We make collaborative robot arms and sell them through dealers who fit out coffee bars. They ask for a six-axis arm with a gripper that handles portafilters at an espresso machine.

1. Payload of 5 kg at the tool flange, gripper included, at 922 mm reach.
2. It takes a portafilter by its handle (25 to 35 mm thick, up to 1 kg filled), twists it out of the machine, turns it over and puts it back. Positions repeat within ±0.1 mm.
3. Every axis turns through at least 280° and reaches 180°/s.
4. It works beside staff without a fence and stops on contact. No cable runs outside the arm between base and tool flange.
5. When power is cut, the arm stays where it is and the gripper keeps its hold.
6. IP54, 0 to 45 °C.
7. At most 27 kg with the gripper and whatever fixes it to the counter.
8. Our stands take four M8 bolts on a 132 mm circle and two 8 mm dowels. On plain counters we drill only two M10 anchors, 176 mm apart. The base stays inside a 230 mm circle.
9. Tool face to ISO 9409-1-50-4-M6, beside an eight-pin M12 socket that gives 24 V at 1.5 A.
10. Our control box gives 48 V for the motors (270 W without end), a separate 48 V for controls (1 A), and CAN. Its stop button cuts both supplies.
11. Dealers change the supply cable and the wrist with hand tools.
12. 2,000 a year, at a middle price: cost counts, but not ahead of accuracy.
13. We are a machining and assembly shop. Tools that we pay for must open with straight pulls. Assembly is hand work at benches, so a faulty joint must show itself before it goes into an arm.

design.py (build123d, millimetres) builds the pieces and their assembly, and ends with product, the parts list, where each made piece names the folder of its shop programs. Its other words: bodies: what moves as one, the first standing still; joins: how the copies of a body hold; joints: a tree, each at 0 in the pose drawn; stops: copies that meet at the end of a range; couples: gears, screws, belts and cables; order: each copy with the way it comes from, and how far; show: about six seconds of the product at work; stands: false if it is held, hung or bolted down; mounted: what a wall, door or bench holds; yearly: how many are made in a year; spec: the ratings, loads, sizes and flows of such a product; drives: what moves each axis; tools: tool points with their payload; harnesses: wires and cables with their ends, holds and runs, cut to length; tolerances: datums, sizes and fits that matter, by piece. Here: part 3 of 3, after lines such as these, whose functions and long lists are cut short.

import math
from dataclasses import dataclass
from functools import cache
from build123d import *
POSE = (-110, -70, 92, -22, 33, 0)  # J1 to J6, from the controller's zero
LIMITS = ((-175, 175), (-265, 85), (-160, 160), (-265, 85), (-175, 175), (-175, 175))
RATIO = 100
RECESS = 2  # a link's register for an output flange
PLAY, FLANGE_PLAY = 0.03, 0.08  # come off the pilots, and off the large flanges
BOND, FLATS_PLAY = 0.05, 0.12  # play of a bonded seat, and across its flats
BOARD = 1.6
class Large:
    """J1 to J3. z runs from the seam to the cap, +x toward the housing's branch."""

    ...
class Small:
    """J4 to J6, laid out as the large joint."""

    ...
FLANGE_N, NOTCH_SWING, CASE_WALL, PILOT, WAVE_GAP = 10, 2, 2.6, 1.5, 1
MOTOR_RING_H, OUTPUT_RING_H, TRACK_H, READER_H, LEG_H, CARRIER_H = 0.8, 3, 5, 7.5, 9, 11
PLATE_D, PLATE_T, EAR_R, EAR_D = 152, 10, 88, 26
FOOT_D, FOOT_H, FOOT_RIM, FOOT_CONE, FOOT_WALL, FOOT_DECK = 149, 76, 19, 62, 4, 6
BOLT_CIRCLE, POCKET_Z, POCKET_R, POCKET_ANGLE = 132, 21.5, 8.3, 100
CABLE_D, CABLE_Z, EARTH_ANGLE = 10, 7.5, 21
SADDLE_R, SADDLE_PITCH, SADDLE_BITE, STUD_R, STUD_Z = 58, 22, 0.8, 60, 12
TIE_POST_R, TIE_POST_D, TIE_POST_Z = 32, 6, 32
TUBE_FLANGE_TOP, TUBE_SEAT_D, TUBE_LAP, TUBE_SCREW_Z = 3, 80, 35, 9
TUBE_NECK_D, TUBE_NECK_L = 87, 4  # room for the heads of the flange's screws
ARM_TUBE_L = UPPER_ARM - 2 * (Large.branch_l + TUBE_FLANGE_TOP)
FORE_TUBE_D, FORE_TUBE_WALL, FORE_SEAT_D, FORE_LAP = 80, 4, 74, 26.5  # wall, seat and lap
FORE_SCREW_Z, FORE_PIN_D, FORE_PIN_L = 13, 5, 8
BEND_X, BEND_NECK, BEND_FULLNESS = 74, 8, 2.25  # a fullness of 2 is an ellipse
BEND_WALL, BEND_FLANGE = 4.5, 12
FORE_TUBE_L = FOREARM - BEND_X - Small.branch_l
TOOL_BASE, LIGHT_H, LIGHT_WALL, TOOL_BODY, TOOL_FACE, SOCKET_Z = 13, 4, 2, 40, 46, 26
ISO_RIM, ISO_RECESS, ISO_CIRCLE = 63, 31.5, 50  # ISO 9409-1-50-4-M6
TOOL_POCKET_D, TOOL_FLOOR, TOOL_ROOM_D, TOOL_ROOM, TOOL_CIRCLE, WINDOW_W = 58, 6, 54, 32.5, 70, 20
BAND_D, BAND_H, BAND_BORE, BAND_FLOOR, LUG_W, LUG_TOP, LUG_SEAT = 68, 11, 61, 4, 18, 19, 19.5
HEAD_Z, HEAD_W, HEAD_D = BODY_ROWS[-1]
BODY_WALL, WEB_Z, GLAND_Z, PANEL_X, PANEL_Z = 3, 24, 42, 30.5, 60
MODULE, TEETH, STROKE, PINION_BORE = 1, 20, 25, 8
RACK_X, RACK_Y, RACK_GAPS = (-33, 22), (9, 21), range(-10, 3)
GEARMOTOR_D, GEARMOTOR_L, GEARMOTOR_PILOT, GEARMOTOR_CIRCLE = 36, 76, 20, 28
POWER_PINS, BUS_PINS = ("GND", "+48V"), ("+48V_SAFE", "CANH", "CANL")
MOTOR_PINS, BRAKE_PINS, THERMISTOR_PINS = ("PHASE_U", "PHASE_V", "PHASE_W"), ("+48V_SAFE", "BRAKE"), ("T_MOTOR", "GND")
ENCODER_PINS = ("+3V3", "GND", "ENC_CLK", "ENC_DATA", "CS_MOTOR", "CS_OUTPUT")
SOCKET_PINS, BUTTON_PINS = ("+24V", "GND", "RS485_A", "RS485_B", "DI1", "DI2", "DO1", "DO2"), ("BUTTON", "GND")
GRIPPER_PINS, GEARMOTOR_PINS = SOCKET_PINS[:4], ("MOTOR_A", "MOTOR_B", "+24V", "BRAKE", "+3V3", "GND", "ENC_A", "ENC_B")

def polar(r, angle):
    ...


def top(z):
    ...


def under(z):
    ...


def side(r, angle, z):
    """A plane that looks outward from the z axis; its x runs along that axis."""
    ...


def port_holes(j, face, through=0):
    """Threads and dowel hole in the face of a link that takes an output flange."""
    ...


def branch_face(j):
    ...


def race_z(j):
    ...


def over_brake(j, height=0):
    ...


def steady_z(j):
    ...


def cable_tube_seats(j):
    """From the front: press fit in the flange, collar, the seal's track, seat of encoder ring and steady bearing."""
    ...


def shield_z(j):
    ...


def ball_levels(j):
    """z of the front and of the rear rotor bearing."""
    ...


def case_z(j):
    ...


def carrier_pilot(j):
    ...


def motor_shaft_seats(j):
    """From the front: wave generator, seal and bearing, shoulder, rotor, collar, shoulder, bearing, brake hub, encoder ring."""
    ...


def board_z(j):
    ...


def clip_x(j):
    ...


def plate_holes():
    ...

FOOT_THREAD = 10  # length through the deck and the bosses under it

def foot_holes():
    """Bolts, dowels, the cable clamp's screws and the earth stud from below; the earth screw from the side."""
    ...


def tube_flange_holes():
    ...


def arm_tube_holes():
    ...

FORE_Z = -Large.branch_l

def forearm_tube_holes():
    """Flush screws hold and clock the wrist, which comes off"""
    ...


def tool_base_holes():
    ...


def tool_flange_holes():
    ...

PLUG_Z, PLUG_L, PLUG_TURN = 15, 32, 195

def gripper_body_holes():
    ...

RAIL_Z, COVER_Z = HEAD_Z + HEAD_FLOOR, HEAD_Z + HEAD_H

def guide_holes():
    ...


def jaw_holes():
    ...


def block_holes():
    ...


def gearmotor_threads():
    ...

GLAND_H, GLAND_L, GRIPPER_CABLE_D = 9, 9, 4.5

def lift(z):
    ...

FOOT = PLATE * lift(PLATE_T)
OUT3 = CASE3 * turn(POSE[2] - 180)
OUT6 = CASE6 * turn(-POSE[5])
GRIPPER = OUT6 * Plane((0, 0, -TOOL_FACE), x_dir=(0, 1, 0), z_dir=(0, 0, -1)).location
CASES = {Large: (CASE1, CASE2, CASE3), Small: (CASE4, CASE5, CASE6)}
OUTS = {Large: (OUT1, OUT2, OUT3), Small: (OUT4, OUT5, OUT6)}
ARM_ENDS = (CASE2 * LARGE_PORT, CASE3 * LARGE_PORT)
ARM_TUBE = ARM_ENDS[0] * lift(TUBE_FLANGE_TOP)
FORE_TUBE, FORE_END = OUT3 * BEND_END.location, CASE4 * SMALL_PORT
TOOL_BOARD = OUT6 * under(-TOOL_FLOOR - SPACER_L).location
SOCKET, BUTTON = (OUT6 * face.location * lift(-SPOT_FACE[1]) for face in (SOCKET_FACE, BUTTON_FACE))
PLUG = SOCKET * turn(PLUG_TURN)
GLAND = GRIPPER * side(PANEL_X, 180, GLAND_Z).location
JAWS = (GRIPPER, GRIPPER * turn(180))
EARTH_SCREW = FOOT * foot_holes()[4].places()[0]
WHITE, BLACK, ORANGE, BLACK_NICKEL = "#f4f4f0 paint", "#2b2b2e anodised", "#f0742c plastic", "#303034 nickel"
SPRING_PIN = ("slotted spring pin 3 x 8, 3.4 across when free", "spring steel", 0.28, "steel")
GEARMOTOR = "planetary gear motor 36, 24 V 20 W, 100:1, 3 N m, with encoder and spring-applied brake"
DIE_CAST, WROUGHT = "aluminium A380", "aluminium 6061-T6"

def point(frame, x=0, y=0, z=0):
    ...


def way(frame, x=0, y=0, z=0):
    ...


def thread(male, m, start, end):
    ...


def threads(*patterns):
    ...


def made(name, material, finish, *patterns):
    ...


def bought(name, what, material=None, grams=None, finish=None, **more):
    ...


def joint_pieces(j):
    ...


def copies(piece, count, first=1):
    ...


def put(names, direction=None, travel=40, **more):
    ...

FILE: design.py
class Drive:
    """One of the six joints: its frames, its copies, and how they go together."""

    def __init__(self, index, on, moves):
        self.index, self.name, self.on, self.moves = index, f"J{index + 1}", on, moves
        self.j, self.k = (Large, Small)[index // 3], index % 3
        self.case, self.out = CASES[self.j][self.k], OUTS[self.j][self.k]
        self.rear, self.front = way(self.case, z=1), way(self.case, z=-1)
        self.axis = self.rear if self.j is Large else self.front
        self.housing_body, self.output_body = (moves, on) if index < 2 else (on, moves)
        self.rotor_body = f"{self.name} rotor"

    def all(self, *pieces):
        j = self.j
        counts = {"flange screw": FLANGE_N, "housing screw": len(j.mount_angles), "flexspline screw": j.boss_n, "spline screw": j.spline_n, "case screw": 4, "brake screw": 3,
                  "carrier screw": 3, "reader screw": 3, "board screw": 4, "cap screw": 4, "guide pin": 2, "ball bearing inner ring": 2, "ball bearing outer ring": 2,
                  "heat pad": int(j is Large)}
        return [name for p in pieces for name in copies(f"{j.name} {p}", counts.get(p, 1), self.k * counts.get(p, 1) + 1)]

    def one(self, piece):
        return self.all(piece)[0]

    def members(self):
        return {self.output_body: self.all("output flange", "cable tube", "tube bush", "dowel", "flange screw", "roller bearing inner ring", "flexspline", "flexspline screw",
                                           "output encoder ring", "steady bearing inner ring"),
                self.rotor_body: self.all("motor shaft", "rotor", "wave generator", "tube seal", "ball bearing inner ring", "brake hub", "brake disc", "motor encoder ring"),
                self.housing_body: self.all("housing", "wiper band", "housing screw", "roller bearing outer ring", "guide pin", "lip seal", "circular spline", "end shield", "shaft seal",
                                            "spline screw", "motor case", "case screw", "stator", "ball bearing outer ring", "wave washer", "brake", "brake screw",
                                            "steady bearing outer ring", "encoder carrier", "carrier screw", "encoder reader", "reader screw", "heat pad",
                                            "drive board", "grommet", "edge clip", "board screw", "cap gasket", "cap", "cap ring", "cap screw")}

    def joins(self):
        """Glue is retaining compound on metal seats, each against a shoulder; flats carry the hubs' torque."""
        pairs = [("cable tube", "output flange", "press"), ("tube bush", "cable tube", "press"), ("output encoder ring", "cable tube", "glue"), ("wiper band", "housing", "glue"),
                 ("steady bearing inner ring", "cable tube", "press"), ("lip seal", "roller bearing outer ring", "press"), ("guide pin", "roller bearing outer ring", "press"),
                 ("shaft seal", "end shield", "press"), ("tube seal", "wave generator", "press"), ("stator", "motor case", "glue"), ("rotor", "motor shaft", "glue"),
                 ("wave generator", "motor shaft", "glue"), ("ball bearing inner ring", "motor shaft", "press"), ("brake hub", "motor shaft", "glue"),
                 ("motor encoder ring", "motor shaft", "glue"), ("cap", "cap ring", "glue"), ("dowel", "output flange", "press"), ("edge clip", "drive board", "clamp"),
                 ("heat pad", "encoder carrier", "glue")]
        fixed = [self.one("ball bearing outer ring"), self.one("end shield"), "glue"]  # the front bearing takes the cam's thrust both ways
        return [fixed, *([name, self.one(host), how] for piece, host, how in pairs for name in self.all(piece))]

    def joints(self):
        hinge = {"type": "hinge", "at": point(self.case, z=self.j.boss_z), "axis": self.axis}
        return [{"name": self.name, "on": self.on, "moves": self.moves, **hinge, "range": [v - POSE[self.index] for v in LIMITS[self.index]]},
                {"name": self.rotor_body, "on": self.housing_body, "moves": self.rotor_body, **hinge}]

    def couple(self):
        return {"follows": self.rotor_body, "drive": self.name, "ratio": RATIO if self.housing_body == self.moves else -RATIO,
                "between": self.all("wave generator", "flexspline"), "unit": True}

    def rating(self):
        """Rated, large: the motor's 1.75 N m through the gear at 75 %, under the gear's mean limit; small: the gear's. Peak is the controller's limit."""
        rated, peak = (130, 150) if self.j is Large else (16, 28)
        return {"joint": self.name, "by": self.all("stator", "rotor"), "rated": rated, "peak": peak, "speed": 180, "brake": True}

    def from_rear(self, *pieces):
        return [put(self.all(piece), self.rear, self.j.length) for piece in pieces if self.all(piece)]

    def from_front(self, *pieces):
        return [put(self.all(piece), self.front) for piece in pieces]

    def group(self, title, steps, direction=None):
        return [{"group": f"{self.name} {title}", "steps": steps}, put(f"@{self.name} {title}", direction or self.rear, self.j.length + 20)]

    def housing_steps(self):
        return [put(self.one("housing")), *self.from_front("wiper band")]

    def drive_steps(self):
        """The drive is built, greased and run on the bench, and then screwed whole to the link that takes its output flange.

        Flexspline and circular spline are meshed first; the wave generator goes in after them, while the shaft is turned."""
        front_ball, rear_ball = map(list, zip(self.all("ball bearing inner ring"), self.all("ball bearing outer ring")))
        bearing = [put(self.all("roller bearing inner ring", "roller bearing outer ring")), *self.from_front("lip seal"), *self.from_rear("guide pin")]
        shield = [put(self.one("end shield")), *self.from_front("shaft seal")]
        shaft = [put(self.one("motor shaft")), put(self.one("rotor"), self.front, 60), put(front_ball, self.front), put(rear_ball, self.rear),
                 *self.group("shield", shield, self.front), *self.from_front("wave generator", "tube seal")]
        case = [put(self.one("motor case")), *self.from_front("stator")]
        carrier = [put(self.one("encoder carrier")), *self.from_front("encoder reader", "reader screw")]
        drive = [put(self.one("output flange")), *self.from_rear("cable tube"), *self.from_front("tube bush", "dowel"), *self.group("bearing", bearing),
                 *self.from_rear("flexspline", "flexspline screw", "circular spline"), *self.group("shaft", shaft), *self.from_rear("spline screw"),
                 *self.group("case", case), *self.from_rear("case screw", "wave washer"), put(self.all("brake", "brake disc", "brake hub"), self.rear, 60),
                 *self.from_rear("brake screw", "motor encoder ring", "output encoder ring"), put(self.all("steady bearing inner ring", "steady bearing outer ring"), self.rear),
                 *self.group("carrier", carrier), *self.from_rear("carrier screw")]
        return [*self.group("drive", drive), *self.from_rear("flange screw")]

    def board_steps(self):
        """From the cap's end: the housing's screws, the board over the threaded harness."""
        board = [put(self.one("drive board")), put(self.one("edge clip"), way(self.case, x=1), 10)]
        return [*self.from_rear("housing screw", "heat pad"), *self.group("board", board), *self.from_rear("board screw", "grommet")]

    def shoulder_steps(self):
        """The drive goes onto the link before it, and its housing over it."""
        return [*self.drive_steps(), *self.group("housing", self.housing_steps()), *self.board_steps()]

    def link_steps(self, steps):
        """The next link takes the drive, and goes into the housing with it."""
        return [*self.group("link", [*steps, *self.drive_steps()], self.front), *self.board_steps()]

    def cap_steps(self):
        return [*self.from_rear("cap gasket"), *self.group("cap", [put(self.one("cap")), put(self.one("cap ring"), self.rear, 10)]), *self.from_rear("cap screw")]


LINKS = ("base", "shoulder", "upper arm", "forearm", "wrist 1", "wrist 2", "tool end")
J1, J2, J3, J4, J5, J6 = DRIVES = [Drive(k, LINKS[k], LINKS[k + 1]) for k in range(6)]


def jaw_copies(k):
    return [f"Jaw-{k}", f"Stop pin-{k}", f"Finger block-{k}", f"Finger-{k}", f"Nest pad-{k}", f"Finger pad-{k}",
            *(name for p in ("Block screw", "Finger screw") for name in copies(p, 2, 2 * k - 1))]


BODIES = {link: [] for link in LINKS} | {
    "upper arm": [*copies("Tube flange", 2), *copies("Link dowel", 2), *copies("Tube flange screw", 20), "Upper arm tube-1", *copies("Tube screw", 10), *copies("Collar half", 4)],
    "forearm": ["Forearm bend-1", "Forearm tube-1", "Forearm spigot-1", "Link dowel-3", *copies("Spigot screw", FLANGE_N), "Forearm pin-1", *copies("Forearm screw", 5)],
    "tool end": ["Tool base-1", "Light ring-1", "Tool flange-1", *copies("Tool flange screw", 4), "Tool board-1", "Small grommet-4", *copies("Board spacer", 3), *copies("Tool board screw", 3),
                 "Tool socket-1", "Teach button-1", "Gripper plug-1", "Gripper adapter-1", "Adapter dowel-1", *copies("Adapter screw", 4), *copies("Band screw", 4),
                 "Gripper body-1", "Type plate-1", *copies("Accessory screw", 2), "Gripper gland-1", "Gripper board-1", *copies("Gripper board screw", 3), "Gripper guide-1", "Gripper motor-1",
                 *copies("Gripper motor screw", 4), "Gripper cover-1", *copies("Guide screw", 4), *copies("Cover screw", 2)],
    "pinion": ["Gripper motor shaft-1", "Pinion-1"], "left jaw": jaw_copies(1), "right jaw": jaw_copies(2)}
for drive in DRIVES:
    for body, names in drive.members().items():
        BODIES[body] = BODIES.get(body, []) + names


def base_steps():
    up, down, outward = [0, 0, 1], [0, 0, -1], way(EARTH_SCREW, z=1)
    return [put("Foot-1"), put("Earth washer-1", outward), put("Earth screw-1", outward), *J1.shoulder_steps(),
            put("Earth washer-2", down), put("Earth screw-2", down), put("Cable saddle-1", down), put(copies("Saddle screw", 2), down),
            {"group": "plate", "steps": [put("Base plate-1"), put(copies("Foot dowel", 2), up), put("Notch seal-1", up)]}, put("@plate", down),
            *(put(f"Foot bolt-{k + 1}", path=[[0, 0, 34], [60 * v for v in way(FOOT, *xy)]]) for k, xy in enumerate(plate_holes()[0].at)),
            put(copies("Anchor washer", 2), up), put(copies("Anchor bolt", 2), up)]


def upper_arm_steps():
    out, back = (way(end, z=1) for end in ARM_ENDS)
    radial = [way(ARM_TUBE * h.face.location, z=1) for h in arm_tube_holes()]
    elbow = [*J3.housing_steps(), put("Link dowel-2", back), put("Tube flange-2", back), put(copies("Tube flange screw", 10, 11), back, 60)]
    return [*J2.shoulder_steps(), put("Link dowel-1", out), put("Tube flange-1", out), put(copies("Tube flange screw", 10), out, 60), put("Upper arm tube-1", out, 60),
            *(put(f"Tube screw-{k + 1}", radial[k], 25) for k in range(5)),
            {"group": "elbow housing", "steps": elbow}, put("@elbow housing", out, 60),
            *(put(f"Tube screw-{k + 1}", radial[k], 25) for k in range(5, 10)),
            *(put(f"Collar half-{k + 1}", way(ARM_ENDS[k // 2], y=(-1) ** k), 70) for k in range(4))]


def forearm_steps():
    out, back = way(OUT3, x=1), way(OUT3, x=-1)
    wrist = [*J4.housing_steps(), put("Link dowel-3", back), put("Forearm spigot-1", back), put(copies("Spigot screw", FLANGE_N), back, 60)]
    return [*J3.link_steps([put("Forearm bend-1"), put("Forearm tube-1", out), put("Forearm pin-1", J3.rear, 15)]), {"group": "wrist housing", "steps": wrist}, put("@wrist housing", out),
            *(put(f"Forearm screw-{k}", way(FORE_TUBE * h.face.location, z=1), 20) for k, h in enumerate(forearm_tube_holes(), 1))]


def tool_steps():
    out = J6.front
    flange = [put("Tool flange-1"), put("Light ring-1", J6.rear), put("Tool socket-1", way(SOCKET, z=1)), put("Teach button-1", way(BUTTON, z=1))]
    return [*J6.link_steps([put("Tool base-1")]), put(copies("Board spacer", 3), out), put("Tool board-1", out), put(copies("Tool board screw", 3), out), put("Small grommet-4", out),
            {"group": "tool flange", "steps": flange}, put("@tool flange", out), put(copies("Tool flange screw", 4), out)]


def gripper_steps():
    out, back = J6.front, J6.rear
    steps = [put("Gripper guide-1"), put(["Gripper motor-1", "Gripper motor shaft-1"], back), put(copies("Gripper motor screw", 4), out), put("Pinion-1", out),
             put(copies("Jaw", 2), out), put(copies("Stop pin", 2), out), put("Gripper cover-1", out), put(copies("Cover screw", 2), out),
             put("Gripper body-1", back, 80), put(copies("Guide screw", 4), out), put("Gripper gland-1", way(GLAND, z=1)),
             put(["Type plate-1", *copies("Accessory screw", 2)], way(GRIPPER, y=1)), put("Gripper board-1", back), put(copies("Gripper board screw", 3), back)]
    for k, jaw in enumerate(JAWS, 1):
        outer, inner = way(jaw, x=1), way(jaw, x=-1)
        finger = [put(f"Finger block-{k}"), put(f"Finger-{k}", outer), put(copies("Finger screw", 2, 2 * k - 1), outer), put([f"Nest pad-{k}", f"Finger pad-{k}"], inner)]
        steps += [{"group": f"finger {k}", "steps": finger}, put(f"@finger {k}", outer), put(copies("Block screw", 2, 2 * k - 1), outer)]
    return [put("Adapter dowel-1", out), put("Gripper adapter-1", out), put(copies("Adapter screw", 4), out), {"group": "gripper", "steps": steps}, put("@gripper", out),
            *(put(f"Band screw-{k + 1}", way(GRIPPER, *polar(1, 90 * k)), 20) for k in range(4)), put("Gripper plug-1", way(SOCKET, z=1))]


# ================================================================ wiring
# Rails. The control box stands apart. Its stop button first has the drives brake along a ramp; half a second later its safety relay opens both rails, each with two contacts.
#   +48V        motors: 5.6 A without end, 13 A for seconds, 8 A fuse in the box; the box's brake resistor stays on the arm's side of the contacts.
#               From board to board through the cable tubes; a 3 A fuse on J3's board guards the thinner wires and plugs of wrist and tool
#   +48V_SAFE   brakes, gate drivers and controllers: 0.7 A, 1 A fuse in the box. No motor feeds it, so without it all six brakes fall in and no bridge can switch
#   CAN         beside the safety rail, ended in the box and on the tool board; a twisted pair, drawn side by side
#   12 V, 3.3 V made on each drive board from the safety rail, for its gate drivers, its controller and its two encoders
#   each joint  motor on the bridge at plug J3, brake on the switch at plug J4, encoders at plug J5, the large motors' thermistor at plug J8
#   24 V, 1.5 A made on the tool board, through an electronic fuse to the tool socket, with RS-485, two inputs and two fused outputs; teach button at plug J3
#   gripper     its cable from the tool socket to its board's plug J1; gear motor, brake and encoder at plug J2
COLOURS = ("red", "black", "yellow", "green", "white", "blue", "grey", "violet")
ARM_COLOURS = dict(zip(POWER_PINS + BUS_PINS, ("black", "red", "orange", "yellow", "green")))
ARM_AMPS, SAFE_AMPS = (5.6, 4.6, 3, 2, 1.6, 1.2, 0.9), (0.7, 0.55, 0.4, 0.25, 0.17, 0.09, 0)  # in each link


def wires(start, end, nets, power, gauge, amps, thin=26):
    """The first nets carry the power."""
    return [[net, f"{start}.{k + 1}", f"{end}.{k + 1}", f"AWG{gauge if k < power else thin} PTFE {COLOURS[k]}", amps if k < power else 0.1] for k, net in enumerate(nets)]


def lead_of(copy, frame, **more):
    """A unit's own wires leave the frame's origin along z, side by side along y."""
    return {"on": copy, "by": "lead", "at": point(frame), "out": way(frame, z=1), "row": way(frame, y=1), **more}


def leads(name, after, unit, plug, points, length, *conductors):
    return {"name": name, "after": after, "ends": {"unit": unit, "plug": plug}, "runs": [["unit", length, *points, "plug"]], "wires": wires("unit", "plug", *conductors)}


def beside_board(j):
    """x of the gap between the board's flat and the wall, and z of the room over the plugs."""
    return (j.board_flat + j.d / 2 - j.wall) / 2 - 0.5, j.length - 1


def joint_leads(drive):
    """Each unit's leads climb past the board's flat to their plug."""
    j, case, (x, high), board = drive.j, drive.case, beside_board(drive.j), board_z(drive.j)
    winding = j.stack_z + j.stack_l + j.end_turn / 2
    motor, sensor = (side(j.stator_d / 2 - 2, angle, winding) for angle in (182, 174.5))
    brake, reader = side(j.brake_d / 2, 160, j.case_top + j.magnet_l / 2), side(j.brake_d / 2, 180, over_brake(j, TRACK_H))
    if j is Large:
        units = (("motor", "stator", motor, "J3", [(-x, 0, winding + 12), (-x, 0, board - 4)], 57, (MOTOR_PINS, 3, 16, 11)),
                 ("thermistor", "stator", sensor, "J8", [(1 - x, 9, winding + 10), (1 - x, 18, board), (4 - x, 19, board + 11)], 69, (THERMISTOR_PINS, 2, 30, 0.01)),
                 ("brake", "brake", brake, "J4", [(3 - x, 13, board - 14), (-x, 12, board), (5 - x, 12, high)], 60, (BRAKE_PINS, 2, 26, 0.13)),
                 ("encoder", "encoder reader", reader, "J5", [(7 - x, -7, board - 7), (-x, -13, board), (5 - x, -14, board + 12)], 48, (ENCODER_PINS, 6, 30, 0.05)))
    else:
        units = (("motor", "stator", motor, "J3", [(-x, 0, winding + 9), (-x, 0, board + 5), (6 - x, 0, high)], 65, (MOTOR_PINS, 3, 22, 2)),
                 ("brake", "brake", brake, "J4", [(2 - x, 10, board - 14), (-x, 10, board + 5), (5 - x, 10, high)], 55, (BRAKE_PINS, 2, 26, 0.07)),
                 ("encoder", "encoder reader", reader, "J5", [(4 - x, -6, board - 6), (-x, -10, board + 2), (4 - x, -10, board + 12)], 45, (ENCODER_PINS, 6, 30, 0.05)))
    return [leads(f"{drive.name} {name}", drive.one("board screw"), lead_of(drive.one(piece), case * face.location), {"board": drive.one("drive board"), "ref": ref},
                  [point(case, *p) for p in points], length, *conductors) for name, piece, face, ref, points, length, conductors in units]


@dataclass
class Tail:
    """One end of a link's harness: the hold that grips it, and for each plug its end, free length and points from the hold on."""

    hold: dict
    plugs: dict
    rail: str = "+48V"


def board_tail(board, screw, frame, hold, power, bus, **more):
    """power, bus: reference of the socket, free length, and points over the board."""
    return Tail(hold, {kind: ({"board": board, "ref": ref, "after": screw}, length, [point(frame, *p) for p in points])
                       for kind, (ref, length, *points) in (("power", power), ("bus", bus))}, **more)


def drive_tail(drive, holder, x, power, bus, **more):
    frame = drive.case * lift(board_z(drive.j))
    hold = {"by": drive.one(holder), "at": point(frame, x, 0, BOARD / 2), "along": drive.rear, "after": drive.one("grommet")}
    return board_tail(drive.one("drive board"), drive.one("grommet"), frame, hold, power, bus, **more)


def by_tube(drive):
    """Through the cable tube and the grommet; the elbow feeds the wrist from its fused outlet."""
    if drive.j is Small:
        return drive_tail(drive, "grommet", 0, ("J1", 26, (-2, 5, 13)), ("J6", 27, (2, 5, 13)))
    bus = ("J6", 30, (-6, 6, 13))
    if drive is J3:
        return drive_tail(drive, "grommet", 0, ("J9", 29, (5, 6, 13)), bus, rail="+48V_WRIST>+48V")
    return drive_tail(drive, "grommet", 0, ("J1", 21, (0, 5, 9)), bus)


def by_branch(drive):
    """Up from the housing's branch, through the clip at the board's edge."""
    plugs = (("J2", 13), ("J7", 27, (41, 7, 13))) if drive.j is Large else (("J2", 27, (28, -3, 13)), ("J7", 27, (28, 3, 13)))
    return drive_tail(drive, "edge clip", clip_x(drive.j), *plugs)


def arm_harness(k, after, start, length, points, end, **cover):
    """Loose fine-stranded wires, finished and tested with their plugs on; these pass the cable tube one behind the other while the link is open."""
    tails = {"in": start, "out": end}
    power, signal = (("1 mm2", "0.2 mm2"), ("AWG18", "AWG26"), ("AWG22", "AWG26"))[(k > 0) + (k > 2)]
    amps = dict(zip(ARM_COLOURS, (ARM_AMPS[k], ARM_AMPS[k], SAFE_AMPS[k], 0.05, 0.05)))

    def pin(name, net):
        kind, nets = ("both", [*ARM_COLOURS]) if "both" in tails[name].plugs else ("power", POWER_PINS) if net in POWER_PINS else ("bus", BUS_PINS)
        return f"{kind} {name}.{nets.index(net) + 1}"

    return {"name": f"{LINKS[k].capitalize()} harness", "after": after, "holds": {name: tail.hold for name, tail in tails.items()},
            "ends": {f"{kind} {name}": plug for name, tail in tails.items() for kind, (plug, _, _) in tail.plugs.items()},
            "runs": [{"via": ["in", length, *points, "out"], **cover}, *([name, free, *via, f"{kind} {name}"] for name, tail in tails.items() for kind, (_, free, via) in tail.plugs.items())],
            "wires": [[start.rail if net == "+48V" else net, pin("in", net), pin("out", net), f"{power if net in POWER_PINS else signal} PTFE flex {colour}", amps[net]]
                      for net, colour in ARM_COLOURS.items() if amps[net]]}


def tube_way(drive):
    """From the grommet out through the cable tube."""
    return [point(drive.case, z=z) for z in (drive.j.case_top, -5)]


def branch_way(drive):
    """From the clip down to the housing's branch."""
    return [point(drive.case, drive.j.d / 2 - 5, 0, drive.j.branch_z + 12)]


def base_harnesses():
    """The supply cable ends in the foot, on the earth stud and in a plug pair, so that it is changed without opening a joint."""
    pair = {"by": "Mini-Fit 2x3", "at": point(FOOT, 2, 0, 10), "row": way(FOOT, y=1), "after": "Cable saddle-1"}
    tie = {"tie": "Foot-1", "at": point(FOOT, TIE_POST_D / 2 + 2.5 - TIE_POST_R, 0, TIE_POST_Z + 5), "along": [0, 0, 1]}
    arm = arm_harness(0, J1.one("flange screw"), Tail(tie, {"both": (pair | {"out": way(FOOT, x=-1), "mates": "Supply cable.pair"}, 38, [])}), 180, tube_way(J1)[::-1], by_tube(J1))
    cores = [(net, f"pair.{k}", 1 if net in POWER_PINS else 0.25, colour, wire[-1]) for k, ((net, colour), wire) in enumerate(zip(ARM_COLOURS.items(), arm["wires"]), 1)]
    cores.append(("PE", "earth.1", 1, "green-yellow", 0))
    return [arm, {
        "name": "Supply cable", "after": "Earth screw-2",
        "ends": {"box": {"by": "open", "at": [157, 47, CABLE_D / 2], "out": [-0.2, -0.7, 0.7]},
                 "strip": {"by": "strip", "at": point(FOOT, SADDLE_R - 16, 0, CABLE_Z), "along": way(FOOT, x=-1)},
                 "pair": pair | {"out": way(FOOT, x=1), "mates": "Base harness.both in"},
                 "earth": {"on": "Earth screw-2", "by": "ring M4", "at": point(FOOT, -STUD_R, 0, STUD_Z), "out": way(FOOT, 1, 1), "row": [0, 0, -1]}},
        "holds": {"saddle": {"by": "Cable saddle-1", "at": point(FOOT, SADDLE_R, 0, CABLE_Z), "along": way(FOOT, x=-1), "after": "Cable saddle-1"}},
        "runs": [["box", 262, [146, 15, 27], [122, -22, 38], [96, -66, 42], [60, -96, 34], "saddle", 16, "strip"], ["strip", 31, "pair"], ["strip", 110, point(FOOT, -10, 22, 10), "earth"]],
        "wires": [[net, f"strip.{k}", to, f"{size} mm2 {colour}", amps] for k, (net, to, size, colour, amps) in enumerate(cores, 1)],
        "cables": [{"kind": "6x1 black cable with a twisted pair", "d": CABLE_D, "from": "box", "to": "strip",
                    "cores": [[net, str(k), str(k), f"{colour} {size} mm2", amps] for k, (net, _, size, colour, amps) in enumerate(cores, 1)]}]}]

def tool_harnesses():
    grip = {"by": "Small grommet-4", "at": point(TOOL_BOARD, z=BOARD / 2), "along": J6.front, "after": "Small grommet-4"}
    tail = board_tail("Tool board-1", "Small grommet-4", TOOL_BOARD, grip, ("J1", 27, (-2, -5, 15)), ("J4", 28, (2, -5, 15)))
    floor, behind = 4 - TOOL_ROOM, BAND_FLOOR + 5
    # this cable is moulded to its plug and its gland before either is fitted
    cable = {"name": "Gripper cable", "after": "Gripper plug-1",
             "ends": {"plug": {"on": "Tool socket-1", "drawn": "Gripper plug-1", "by": "M12 8", "at": point(PLUG, PLUG_L, 0, PLUG_Z), "out": way(PLUG, x=1)},
                      "gland": {"on": "Gripper gland-1", "by": "mould", "at": point(GLAND, GLAND_L, 0, GLAND_H), "out": way(GLAND, x=1)}},
             "runs": [["plug", 125, *(point(GRIPPER, *p) for p in ((-50, 19, 60), (-45, 6, 92), (-42, -6, 73))), "gland"]],
             "cables": [{"kind": "4x0.25 black cable with a twisted pair", "d": GRIPPER_CABLE_D, "from": "plug", "to": "gland",
                         "cores": [[net, str(k + 1), str(k + 1), COLOURS[k], 1 if k < 2 else 0.05] for k, net in enumerate(GRIPPER_PINS)]}]}
    return [arm_harness(6, J6.one("flange screw"), by_tube(J6), 105, tube_way(J6)[:1], tail),
            leads("Tool socket leads", "Small grommet-4", lead_of("Tool socket-1", SOCKET * under(-10).location, pitch=1), {"board": "Tool board-1", "ref": "J2"},
                  [point(OUT6, x, y, floor) for x, y in ((12, -14), (15, 0), (0, 1))], 70, SOCKET_PINS, 2, 26, 1.5, 28),
            leads("Button leads", "Small grommet-4", lead_of("Teach button-1", BUTTON * under(-10).location), {"board": "Tool board-1", "ref": "J3"},
                  [point(OUT6, *polar(22, a), floor) for a in (30, 90, 150, 210)], 115, BUTTON_PINS, 2, 28, 0.01),
            leads("Gripper inlet", "Gripper board screw-1", lead_of("Gripper gland-1", GLAND * under(-4).location), {"board": "Gripper board-1", "ref": "J1"},
                  [point(GRIPPER, *p) for p in ((-18, 0, WEB_Z + 10), (-3, 2, WEB_Z + 6), (-2, 2, WEB_Z - 6), (0, 8, behind))], 65, GRIPPER_PINS, 2, 26, 1),
            leads("Gripper motor leads", "Gripper board screw-1", lead_of("Gripper motor-1", GRIPPER * Pos(4, 0) * under(HEAD_Z - GEARMOTOR_L).location),
                  {"board": "Gripper board-1", "ref": "J2"}, [point(GRIPPER, *p) for p in ((2, -1, WEB_Z + 4), (2, -1, WEB_Z - 6), (8, 0, behind))], 48, GEARMOTOR_PINS, 2, 26, 1, 28),
            cable]


HARNESSES = [
    *base_harnesses(),
    arm_harness(1, J2.one("flange screw"), by_branch(J1), 180, [*branch_way(J1), *tube_way(J2)[::-1]], by_tube(J2)),
    arm_harness(2, "@elbow housing", by_branch(J2), 410, [*branch_way(J2), *(point(ARM_TUBE, z=z) for z in (20, ARM_TUBE_L - 20)), *branch_way(J3)], by_branch(J3), cover="ties"),
    arm_harness(3, J3.one("flange screw"), by_tube(J3), 555, [*tube_way(J3), point(OUT3, 15, 0, -42), point(OUT3, BEND_X, 0, FORE_Z), point(FORE_END, z=20), *branch_way(J4)], by_branch(J4)),
    *(arm_harness(one.index + 1, one.one("flange screw"), by_tube(one), 125, [*tube_way(one), *branch_way(two)], by_branch(two)) for one, two in ((J4, J5), (J5, J6))),
    *(harness for drive in DRIVES for harness in joint_leads(drive)), *tool_harnesses()]


# ================================================================ close sizes
def fit(at, size, position=None):
    return {"at": at, "size": size, **({"position": position} if position else {})}


def drawing(datums, *features):
    return {"general": "ISO 2768-mK", "datums": datums, "features": list(features)}


def port_fits(j, face):
    return fit(point(face.location, 0, j.flange_d / 2, -1.2), "H7"), fit(point(face.location, j.flange_circle / 2, 0, -RECESS - 2), "H7", 0.03)


def on_wall(d, z):
    return [0, d / 2, z]


def level(at, band=0.02):
    return {"at": at, "place": band}


def flange_drawing(j, play=FLANGE_PLAY, *features):
    pilot = on_wall(j.flange_d - play, -1)
    return drawing([[1 - j.flange_d / 2, 0, -RECESS], pilot], fit(pilot, "h7"), fit([j.flange_circle / 2, 0, 0], "H7", 0.03), *features)


def joint_drawings(j):
    """Pilots and seats keep roller bearing, gear, rotor bearings and steady bearing in line; the levels set the gaps of brake and encoders."""
    (front, rear), tube, shaft = ball_levels(j), cable_tube_seats(j), motor_shaft_seats(j)
    roller, spline, stator = on_wall(j.bearing_d, j.bearing_top - 3), on_wall(j.spline_pilot + PLAY, j.spline_top - 0.6), on_wall(j.stator_d + BOND, j.stack_z + 2)
    carrier, press, journal = on_wall(carrier_pilot(j) - PLAY, over_brake(j, LEG_H - 0.6)), on_wall(tube[0][0], 0), on_wall(shaft[1][0], front + 2)
    drawings = {
        "housing": drawing([[*polar(j.bearing_d / 2 - 1, 45), j.bearing_top], roller], fit(roller, "H7"), *port_fits(j, branch_face(j))),
        "output flange": flange_drawing(j, FLANGE_PLAY, fit(on_wall(j.race_d + PLAY, j.flange_top - 1), "H7", 0.03), fit(on_wall(j.tube_d + 2, 0), "H7", 0.025), level(on_wall(j.race_d - 4, race_z(j)))),
        "cable tube": drawing([on_wall(j.tube_d + 2.5, race_z(j)), press], fit(press, "h6"), fit(on_wall(tube[3][0], steady_z(j) + 2), "js6", 0.04), level(on_wall(j.tube_d - 0.6, tube[2][1]), 0.03)),
        "end shield": drawing([on_wall(j.spline_pilot + 2, shield_z(j)), spline], fit(spline, "H7"), fit(on_wall(j.ball_d + PLAY, front + 2), "H7", 0.025),
                              fit(on_wall(j.stator_d + BOND - PLAY, case_z(j) + 0.6), "h7", 0.025), level(on_wall(j.shaft_seal_d, front))),
        "motor case": drawing([on_wall(j.stator_d + 3, case_z(j)), stator], fit(stator, "H7"), fit(on_wall(j.ball_d, rear + 2), "H7", 0.025),
                              fit([carrier_pilot(j) / 2, 0, over_brake(j, LEG_H - 1)], "H7", 0.03), level([j.brake_d / 2 + 3, 3.5, over_brake(j, LEG_H)], 0.03)),
        "motor shaft": drawing([on_wall(j.shaft_d + 0.8, shaft[1][1]), journal], fit(journal, "js6"), fit(on_wall(shaft[6][0], rear + 2), "js6", 0.03), level(on_wall(j.shaft_d - 2, shaft[7][1]), 0.03)),
        "encoder carrier": drawing([on_wall(j.case_d - 3, over_brake(j, LEG_H)), carrier], fit(carrier, "h7"), fit(on_wall(j.steady_d, steady_z(j) + 2), "H7", 0.025))}
    return {f"{j.name} {piece}": sheet for piece, sheet in drawings.items()}


def tube_drawing(d, seat, length):
    return drawing([on_wall(d - 3, 0), on_wall(seat, 20)], *(fit(on_wall(seat, z), "H8") for z in (20, length - 20)))


TOLERANCES = {**joint_drawings(Large), **joint_drawings(Small), "Tube flange": flange_drawing(Large), "Forearm spigot": flange_drawing(Small, PLAY),
              "Upper arm tube": tube_drawing(TUBE_NECK_D, TUBE_SEAT_D, ARM_TUBE_L), "Forearm tube": tube_drawing(FORE_TUBE_D, FORE_SEAT_D, FORE_TUBE_L),
              "Tool flange": drawing([on_wall(ISO_CIRCLE, -TOOL_FACE), on_wall(ISO_RECESS, 3 - TOOL_FACE)], fit(on_wall(ISO_RECESS, 3 - TOOL_FACE), "H7"),
                                     fit(on_wall(ISO_RIM - 0.02, 3 - TOOL_FACE), "js7", 0.03), fit([ISO_CIRCLE / 2, 0, 3 - TOOL_FACE], "H7", 0.03)),
              "Gripper adapter": drawing([[ISO_CIRCLE / 2, 0, 0], on_wall(ISO_RECESS - PLAY, -2)], fit(on_wall(ISO_RECESS - PLAY, -2), "h7"), fit([0, ISO_CIRCLE / 2, 2], "H7", 0.03)),
              "Base plate": drawing([[0, 0, PLATE_T], [4, BOLT_CIRCLE / 2, 4]], *(fit([x, y, 4], "H7", 0.05) for x, y in plate_holes()[1].at)),
              "Foot": drawing([[2 - FOOT_D / 2, 0, 0], [4, BOLT_CIRCLE / 2, 4]], fit([0, BOLT_CIRCLE / 2, 4], "H7"), *port_fits(Large, top(FOOT_H)))}

product = {
    "name": "Six-axis collaborative robot arm with barista gripper",
    "yearly": 2000,
    "pieces": {
        **joint_pieces(Large), **joint_pieces(Small),
        **made("Base plate", "mild steel S235", "zinc steel", *plate_holes()),
        **made("Foot", DIE_CAST, WHITE, *foot_holes(), *port_holes(Large, top(FOOT_H), FOOT_THREAD)),
        **made("Tube flange", WROUGHT, "aluminium", *tube_flange_holes()),
        **made("Upper arm tube", WROUGHT, WHITE),
        **made("Collar half", "ABS", "#b4b4b8 plastic"),
        **made("Forearm bend", "aluminium A356", WHITE, *port_holes(Large, top(0), BEND_FLANGE - RECESS)),
        **made("Forearm tube", WROUGHT, WHITE),
        **made("Forearm spigot", WROUGHT, "aluminium"),
        **made("Tool base", WROUGHT, "anodised aluminium", *tool_base_holes()),
        **made("Light ring", "silicone", "#e4f0ea rubber"),
        **made("Tool flange", WROUGHT, "anodised aluminium", *tool_flange_holes()),
        **{f"{name} board": {"folder": f"{name} board".lower().replace(" ", "_"), "material": "FR4", "finish": "green"} for name in ("Large drive", "Small drive", "Tool", "Gripper")},
        **made("Gripper adapter", WROUGHT, BLACK),
        **made("Gripper body", DIE_CAST, "#4a4a4e paint", *gripper_body_holes()),
        **made("Gripper guide", WROUGHT, "#3c3c40 anodised", *guide_holes()),
        **made("Gripper cover", "mild steel S235", BLACK_NICKEL),
        **made("Pinion", "steel C45", BLACK_NICKEL),
        **made("Jaw", "steel C45", BLACK_NICKEL, *jaw_holes()),
        **made("Finger block", WROUGHT, BLACK, *block_holes()),
        **made("Finger", WROUGHT, BLACK),
        **made("Nest pad", "rubber NBR", "#e8e4dc rubber"),
        **made("Finger pad", "rubber NBR", "#e8e4dc rubber"),
        **bought("Anchor bolt", "hexagon anchor bolt M10 for the counter", "steel", 19, "zinc steel", hosted=True),
        **bought("Anchor washer", "ISO7089 M10"),
        **bought("Foot bolt", "ISO4762 M8x30", finish="zinc steel"),
        **bought("Foot dowel", "ISO2338 8x16"),
        **bought("Cable saddle", "cable saddle clamp 10", "steel", 3, "zinc steel"),
        **bought("Notch seal", "self-adhesive cable entry seal 12 x 4 of closed-cell foam", "foam", 0.03, "black rubber"),
        **bought("Saddle screw", "ISO4762 M3x8"),
        **bought("Earth washer", "ISO7089 M4"),
        **bought("Earth screw", "ISO4762 M4x8", finish="nickel"),
        **bought("Link dowel", *SPRING_PIN),
        **bought("Tube flange screw", "ISO4762 M4x12"),
        **bought("Tube screw", "ISO10642 M4x10"),
        **bought("Spigot screw", "ISO4762 M3x35"),
        **bought("Forearm pin", f"ISO2338 {FORE_PIN_D}x{FORE_PIN_L}", finish=WHITE),
        **bought("Forearm screw", "ISO10642 M3x10", finish=WHITE),
        **bought("Large heat pad", "self-adhesive thermal gap pad 40 x 14 x 4, 3 W/mK", "silicone", 7, "#8fa8c0 rubber"),
        **bought("Tool flange screw", "ISO4762 M3x30"),
        **bought("Board spacer", "spacer sleeve 2.7 x 5 x 5", "brass", 0.6),
        **bought("Tool board screw", "ISO4762 M2.5x10"),
        **bought("Tool socket", "M12 8-pin panel socket with leads, 30 V 2 A", "brass", 12, "nickel", threads=[thread(True, 12, [0, 0, 0], [0, 0, -10]), thread(True, 12, [0, 0, 2], [0, 0, 9])]),
        **bought("Teach button", "sealed push button 12 mm with leads, 24 V 0.1 A", "stainless steel", 8, threads=[thread(True, 12, [0, 0, 0], [0, 0, -10])]),
        **bought("Gripper plug", "M12 8-pin angled plug, moulded onto the cable", "PA6", 14, "#4c4c4c plastic", threads=[thread(False, 12, [0, 0, 2.5], [0, 0, 9])]),
        **bought("Gripper gland", "angled cable gland M10", "PA6", 4, "black plastic", threads=[thread(True, 10, [0, 0, 0], [0, 0, -4])]),
        **bought("Adapter dowel", "ISO2338 6x10"),
        **bought("Adapter screw", "ISO4762 M6x12"),
        **bought("Band screw", "ISO7380 M3x8", finish="nickel"),
        **bought("Accessory screw", "ISO7380 M3x6", finish="nickel"),
        **bought("Type plate", "self-adhesive type plate 18 x 12", "aluminium", 0.3),
        **bought("Gripper board screw", "ISO4762 M2.5x6"),
        **bought("Gripper motor", GEARMOTOR, "steel", 270, threads=threads(gearmotor_threads())),
        **bought("Gripper motor shaft", GEARMOTOR, "steel", 12),
        **bought("Gripper motor screw", "ISO10642 M3x8"),
        **bought("Guide screw", "ISO10642 M3x20"),
        **bought("Cover screw", "ISO10642 M3x8"),
        **bought("Stop pin", *SPRING_PIN),
        **bought("Block screw", "ISO4762 M4x12"),
        **bought("Finger screw", "ISO10642 M4x16"),
    },
    "bodies": BODIES,
    # screws are locked, with compound or, near ABS, a nylon patch; those in the joints are of class 12.9; neither is listed
    # press: the solid dowels are m6 in H7, a transition fit, and are shut in at both ends or lie in a blind hole
    # glue: epoxy in the tubes, which screws or a pin also lock; the heat pads and the type plate are self-adhesive; foam tape under the collars, which come off for the tube screws; the pinion's key carries its torque
    "joins": [*(join for drive in DRIVES for join in drive.joins()),
              *([f"Foot dowel-{k}", "Base plate-1", "press"] for k in (1, 2)),
              *([f"Tube flange-{k}", "Upper arm tube-1", "glue"] for k in (1, 2)),
              *([f"Link dowel-{k}", drive.one("housing"), "press"] for k, drive in enumerate((J2, J3, J4), 1)),
              *([name, "Upper arm tube-1", "glue"] for name in copies("Collar half", 4)),
              ["Notch seal-1", "Base plate-1", "glue"], ["Forearm tube-1", "Forearm bend-1", "glue"], ["Forearm pin-1", "Forearm bend-1", "press"], ["Type plate-1", "Gripper body-1", "glue"],
              ["Adapter dowel-1", "Gripper adapter-1", "press"], ["Pinion-1", "Gripper motor shaft-1", "glue"],
              *([f"Stop pin-{k}", f"Jaw-{k}", "press"] for k in (1, 2)),
              *([f"Nest pad-{k}", f"Finger block-{k}", "glue"] for k in (1, 2)),
              *([f"Finger pad-{k}", f"Finger-{k}", "glue"] for k in (1, 2))],
    "joints": [*(joint for drive in DRIVES for joint in drive.joints()),
               {"name": "grip", "type": "hinge", "on": "tool end", "moves": "pinion", "at": point(GRIPPER, z=RAIL_Z), "axis": J6.rear,
                "range": [0, math.degrees(2 * STROKE / (MODULE * TEETH))]},
               *({"name": name, "type": "slide", "on": "tool end", "moves": name, "at": point(jaw, 0, sum(RACK_Y) / 2, RAIL_Z + 4), "axis": way(jaw, x=1), "range": [0, STROKE]}
                 for name, jaw in zip(("left jaw", "right jaw"), JAWS))],
    "stops": [{"joint": name, "at": at, "between": [f"Stop pin-{k}", "Gripper cover-1"]} for k, name in enumerate(("left jaw", "right jaw"), 1) for at in (0, STROKE)],
    "couples": [*(drive.couple() for drive in DRIVES),
                *({"follows": name, "drive": "grip", "ratio": math.radians(MODULE * TEETH / 2), "between": [f"Jaw-{k}", "Pinion-1"]} for k, name in enumerate(("left jaw", "right jaw"), 1))],
    "drives": [*(drive.rating() for drive in DRIVES), {"joint": "grip", "by": ["Gripper motor-1", "Gripper motor shaft-1"], "rated": 2.8, "peak": 3, "speed": 240, "brake": True}],
    # the 5 kg include the gripper; here they come on top of it
    "tools": [{"on": "Tool flange-1", "at": point(GRIPPER), "payload_kg": 5}],
    "harnesses": HARNESSES,
    "tolerances": TOLERANCES,
    "order": [*base_steps(), *upper_arm_steps(), *forearm_steps(), *J4.link_steps(J5.housing_steps()), *J5.link_steps(J6.housing_steps()), *tool_steps(),
              *(step for drive in DRIVES for step in drive.cap_steps()), *gripper_steps()],
    "show": [{"move": {"grip": 140, "J2": -8, "J3": 9, "J4": -1}, "seconds": 0.8},
             {"move": {"J2": 4, "J3": -5, "J4": 1, "J1": 4}, "seconds": 0.7},
             {"move": {"grip": 10}, "seconds": 0.6},
             {"move": {"J1": -6, "J5": -35}, "seconds": 0.7},
             {"move": {"J1": -60, "J2": -28, "J3": 8, "J4": 20, "J5": 57}, "seconds": 1.2},
             {"move": {"J2": 8, "J3": -4, "J4": -30, "J6": 175}, "seconds": 1.2},
             {"move": {"J1": 0, "J2": 0, "J3": 0, "J4": 0, "J5": 0, "J6": 0, "grip": 0}, "seconds": 1.4}],
    "stands": False,
    "mounted": ["Base plate-1", *copies("Anchor bolt", 2)],
    # IP54 is the arm's; the gripper's rack channels are open
    "spec": {"grams": 24500, "volts": 48, "watts": 270, "ip": 54, "celsius": [0, 45], "mates": [["Tool flange-1", "PCD 50"], ["Foot-1", "PCD 132"]]},
}
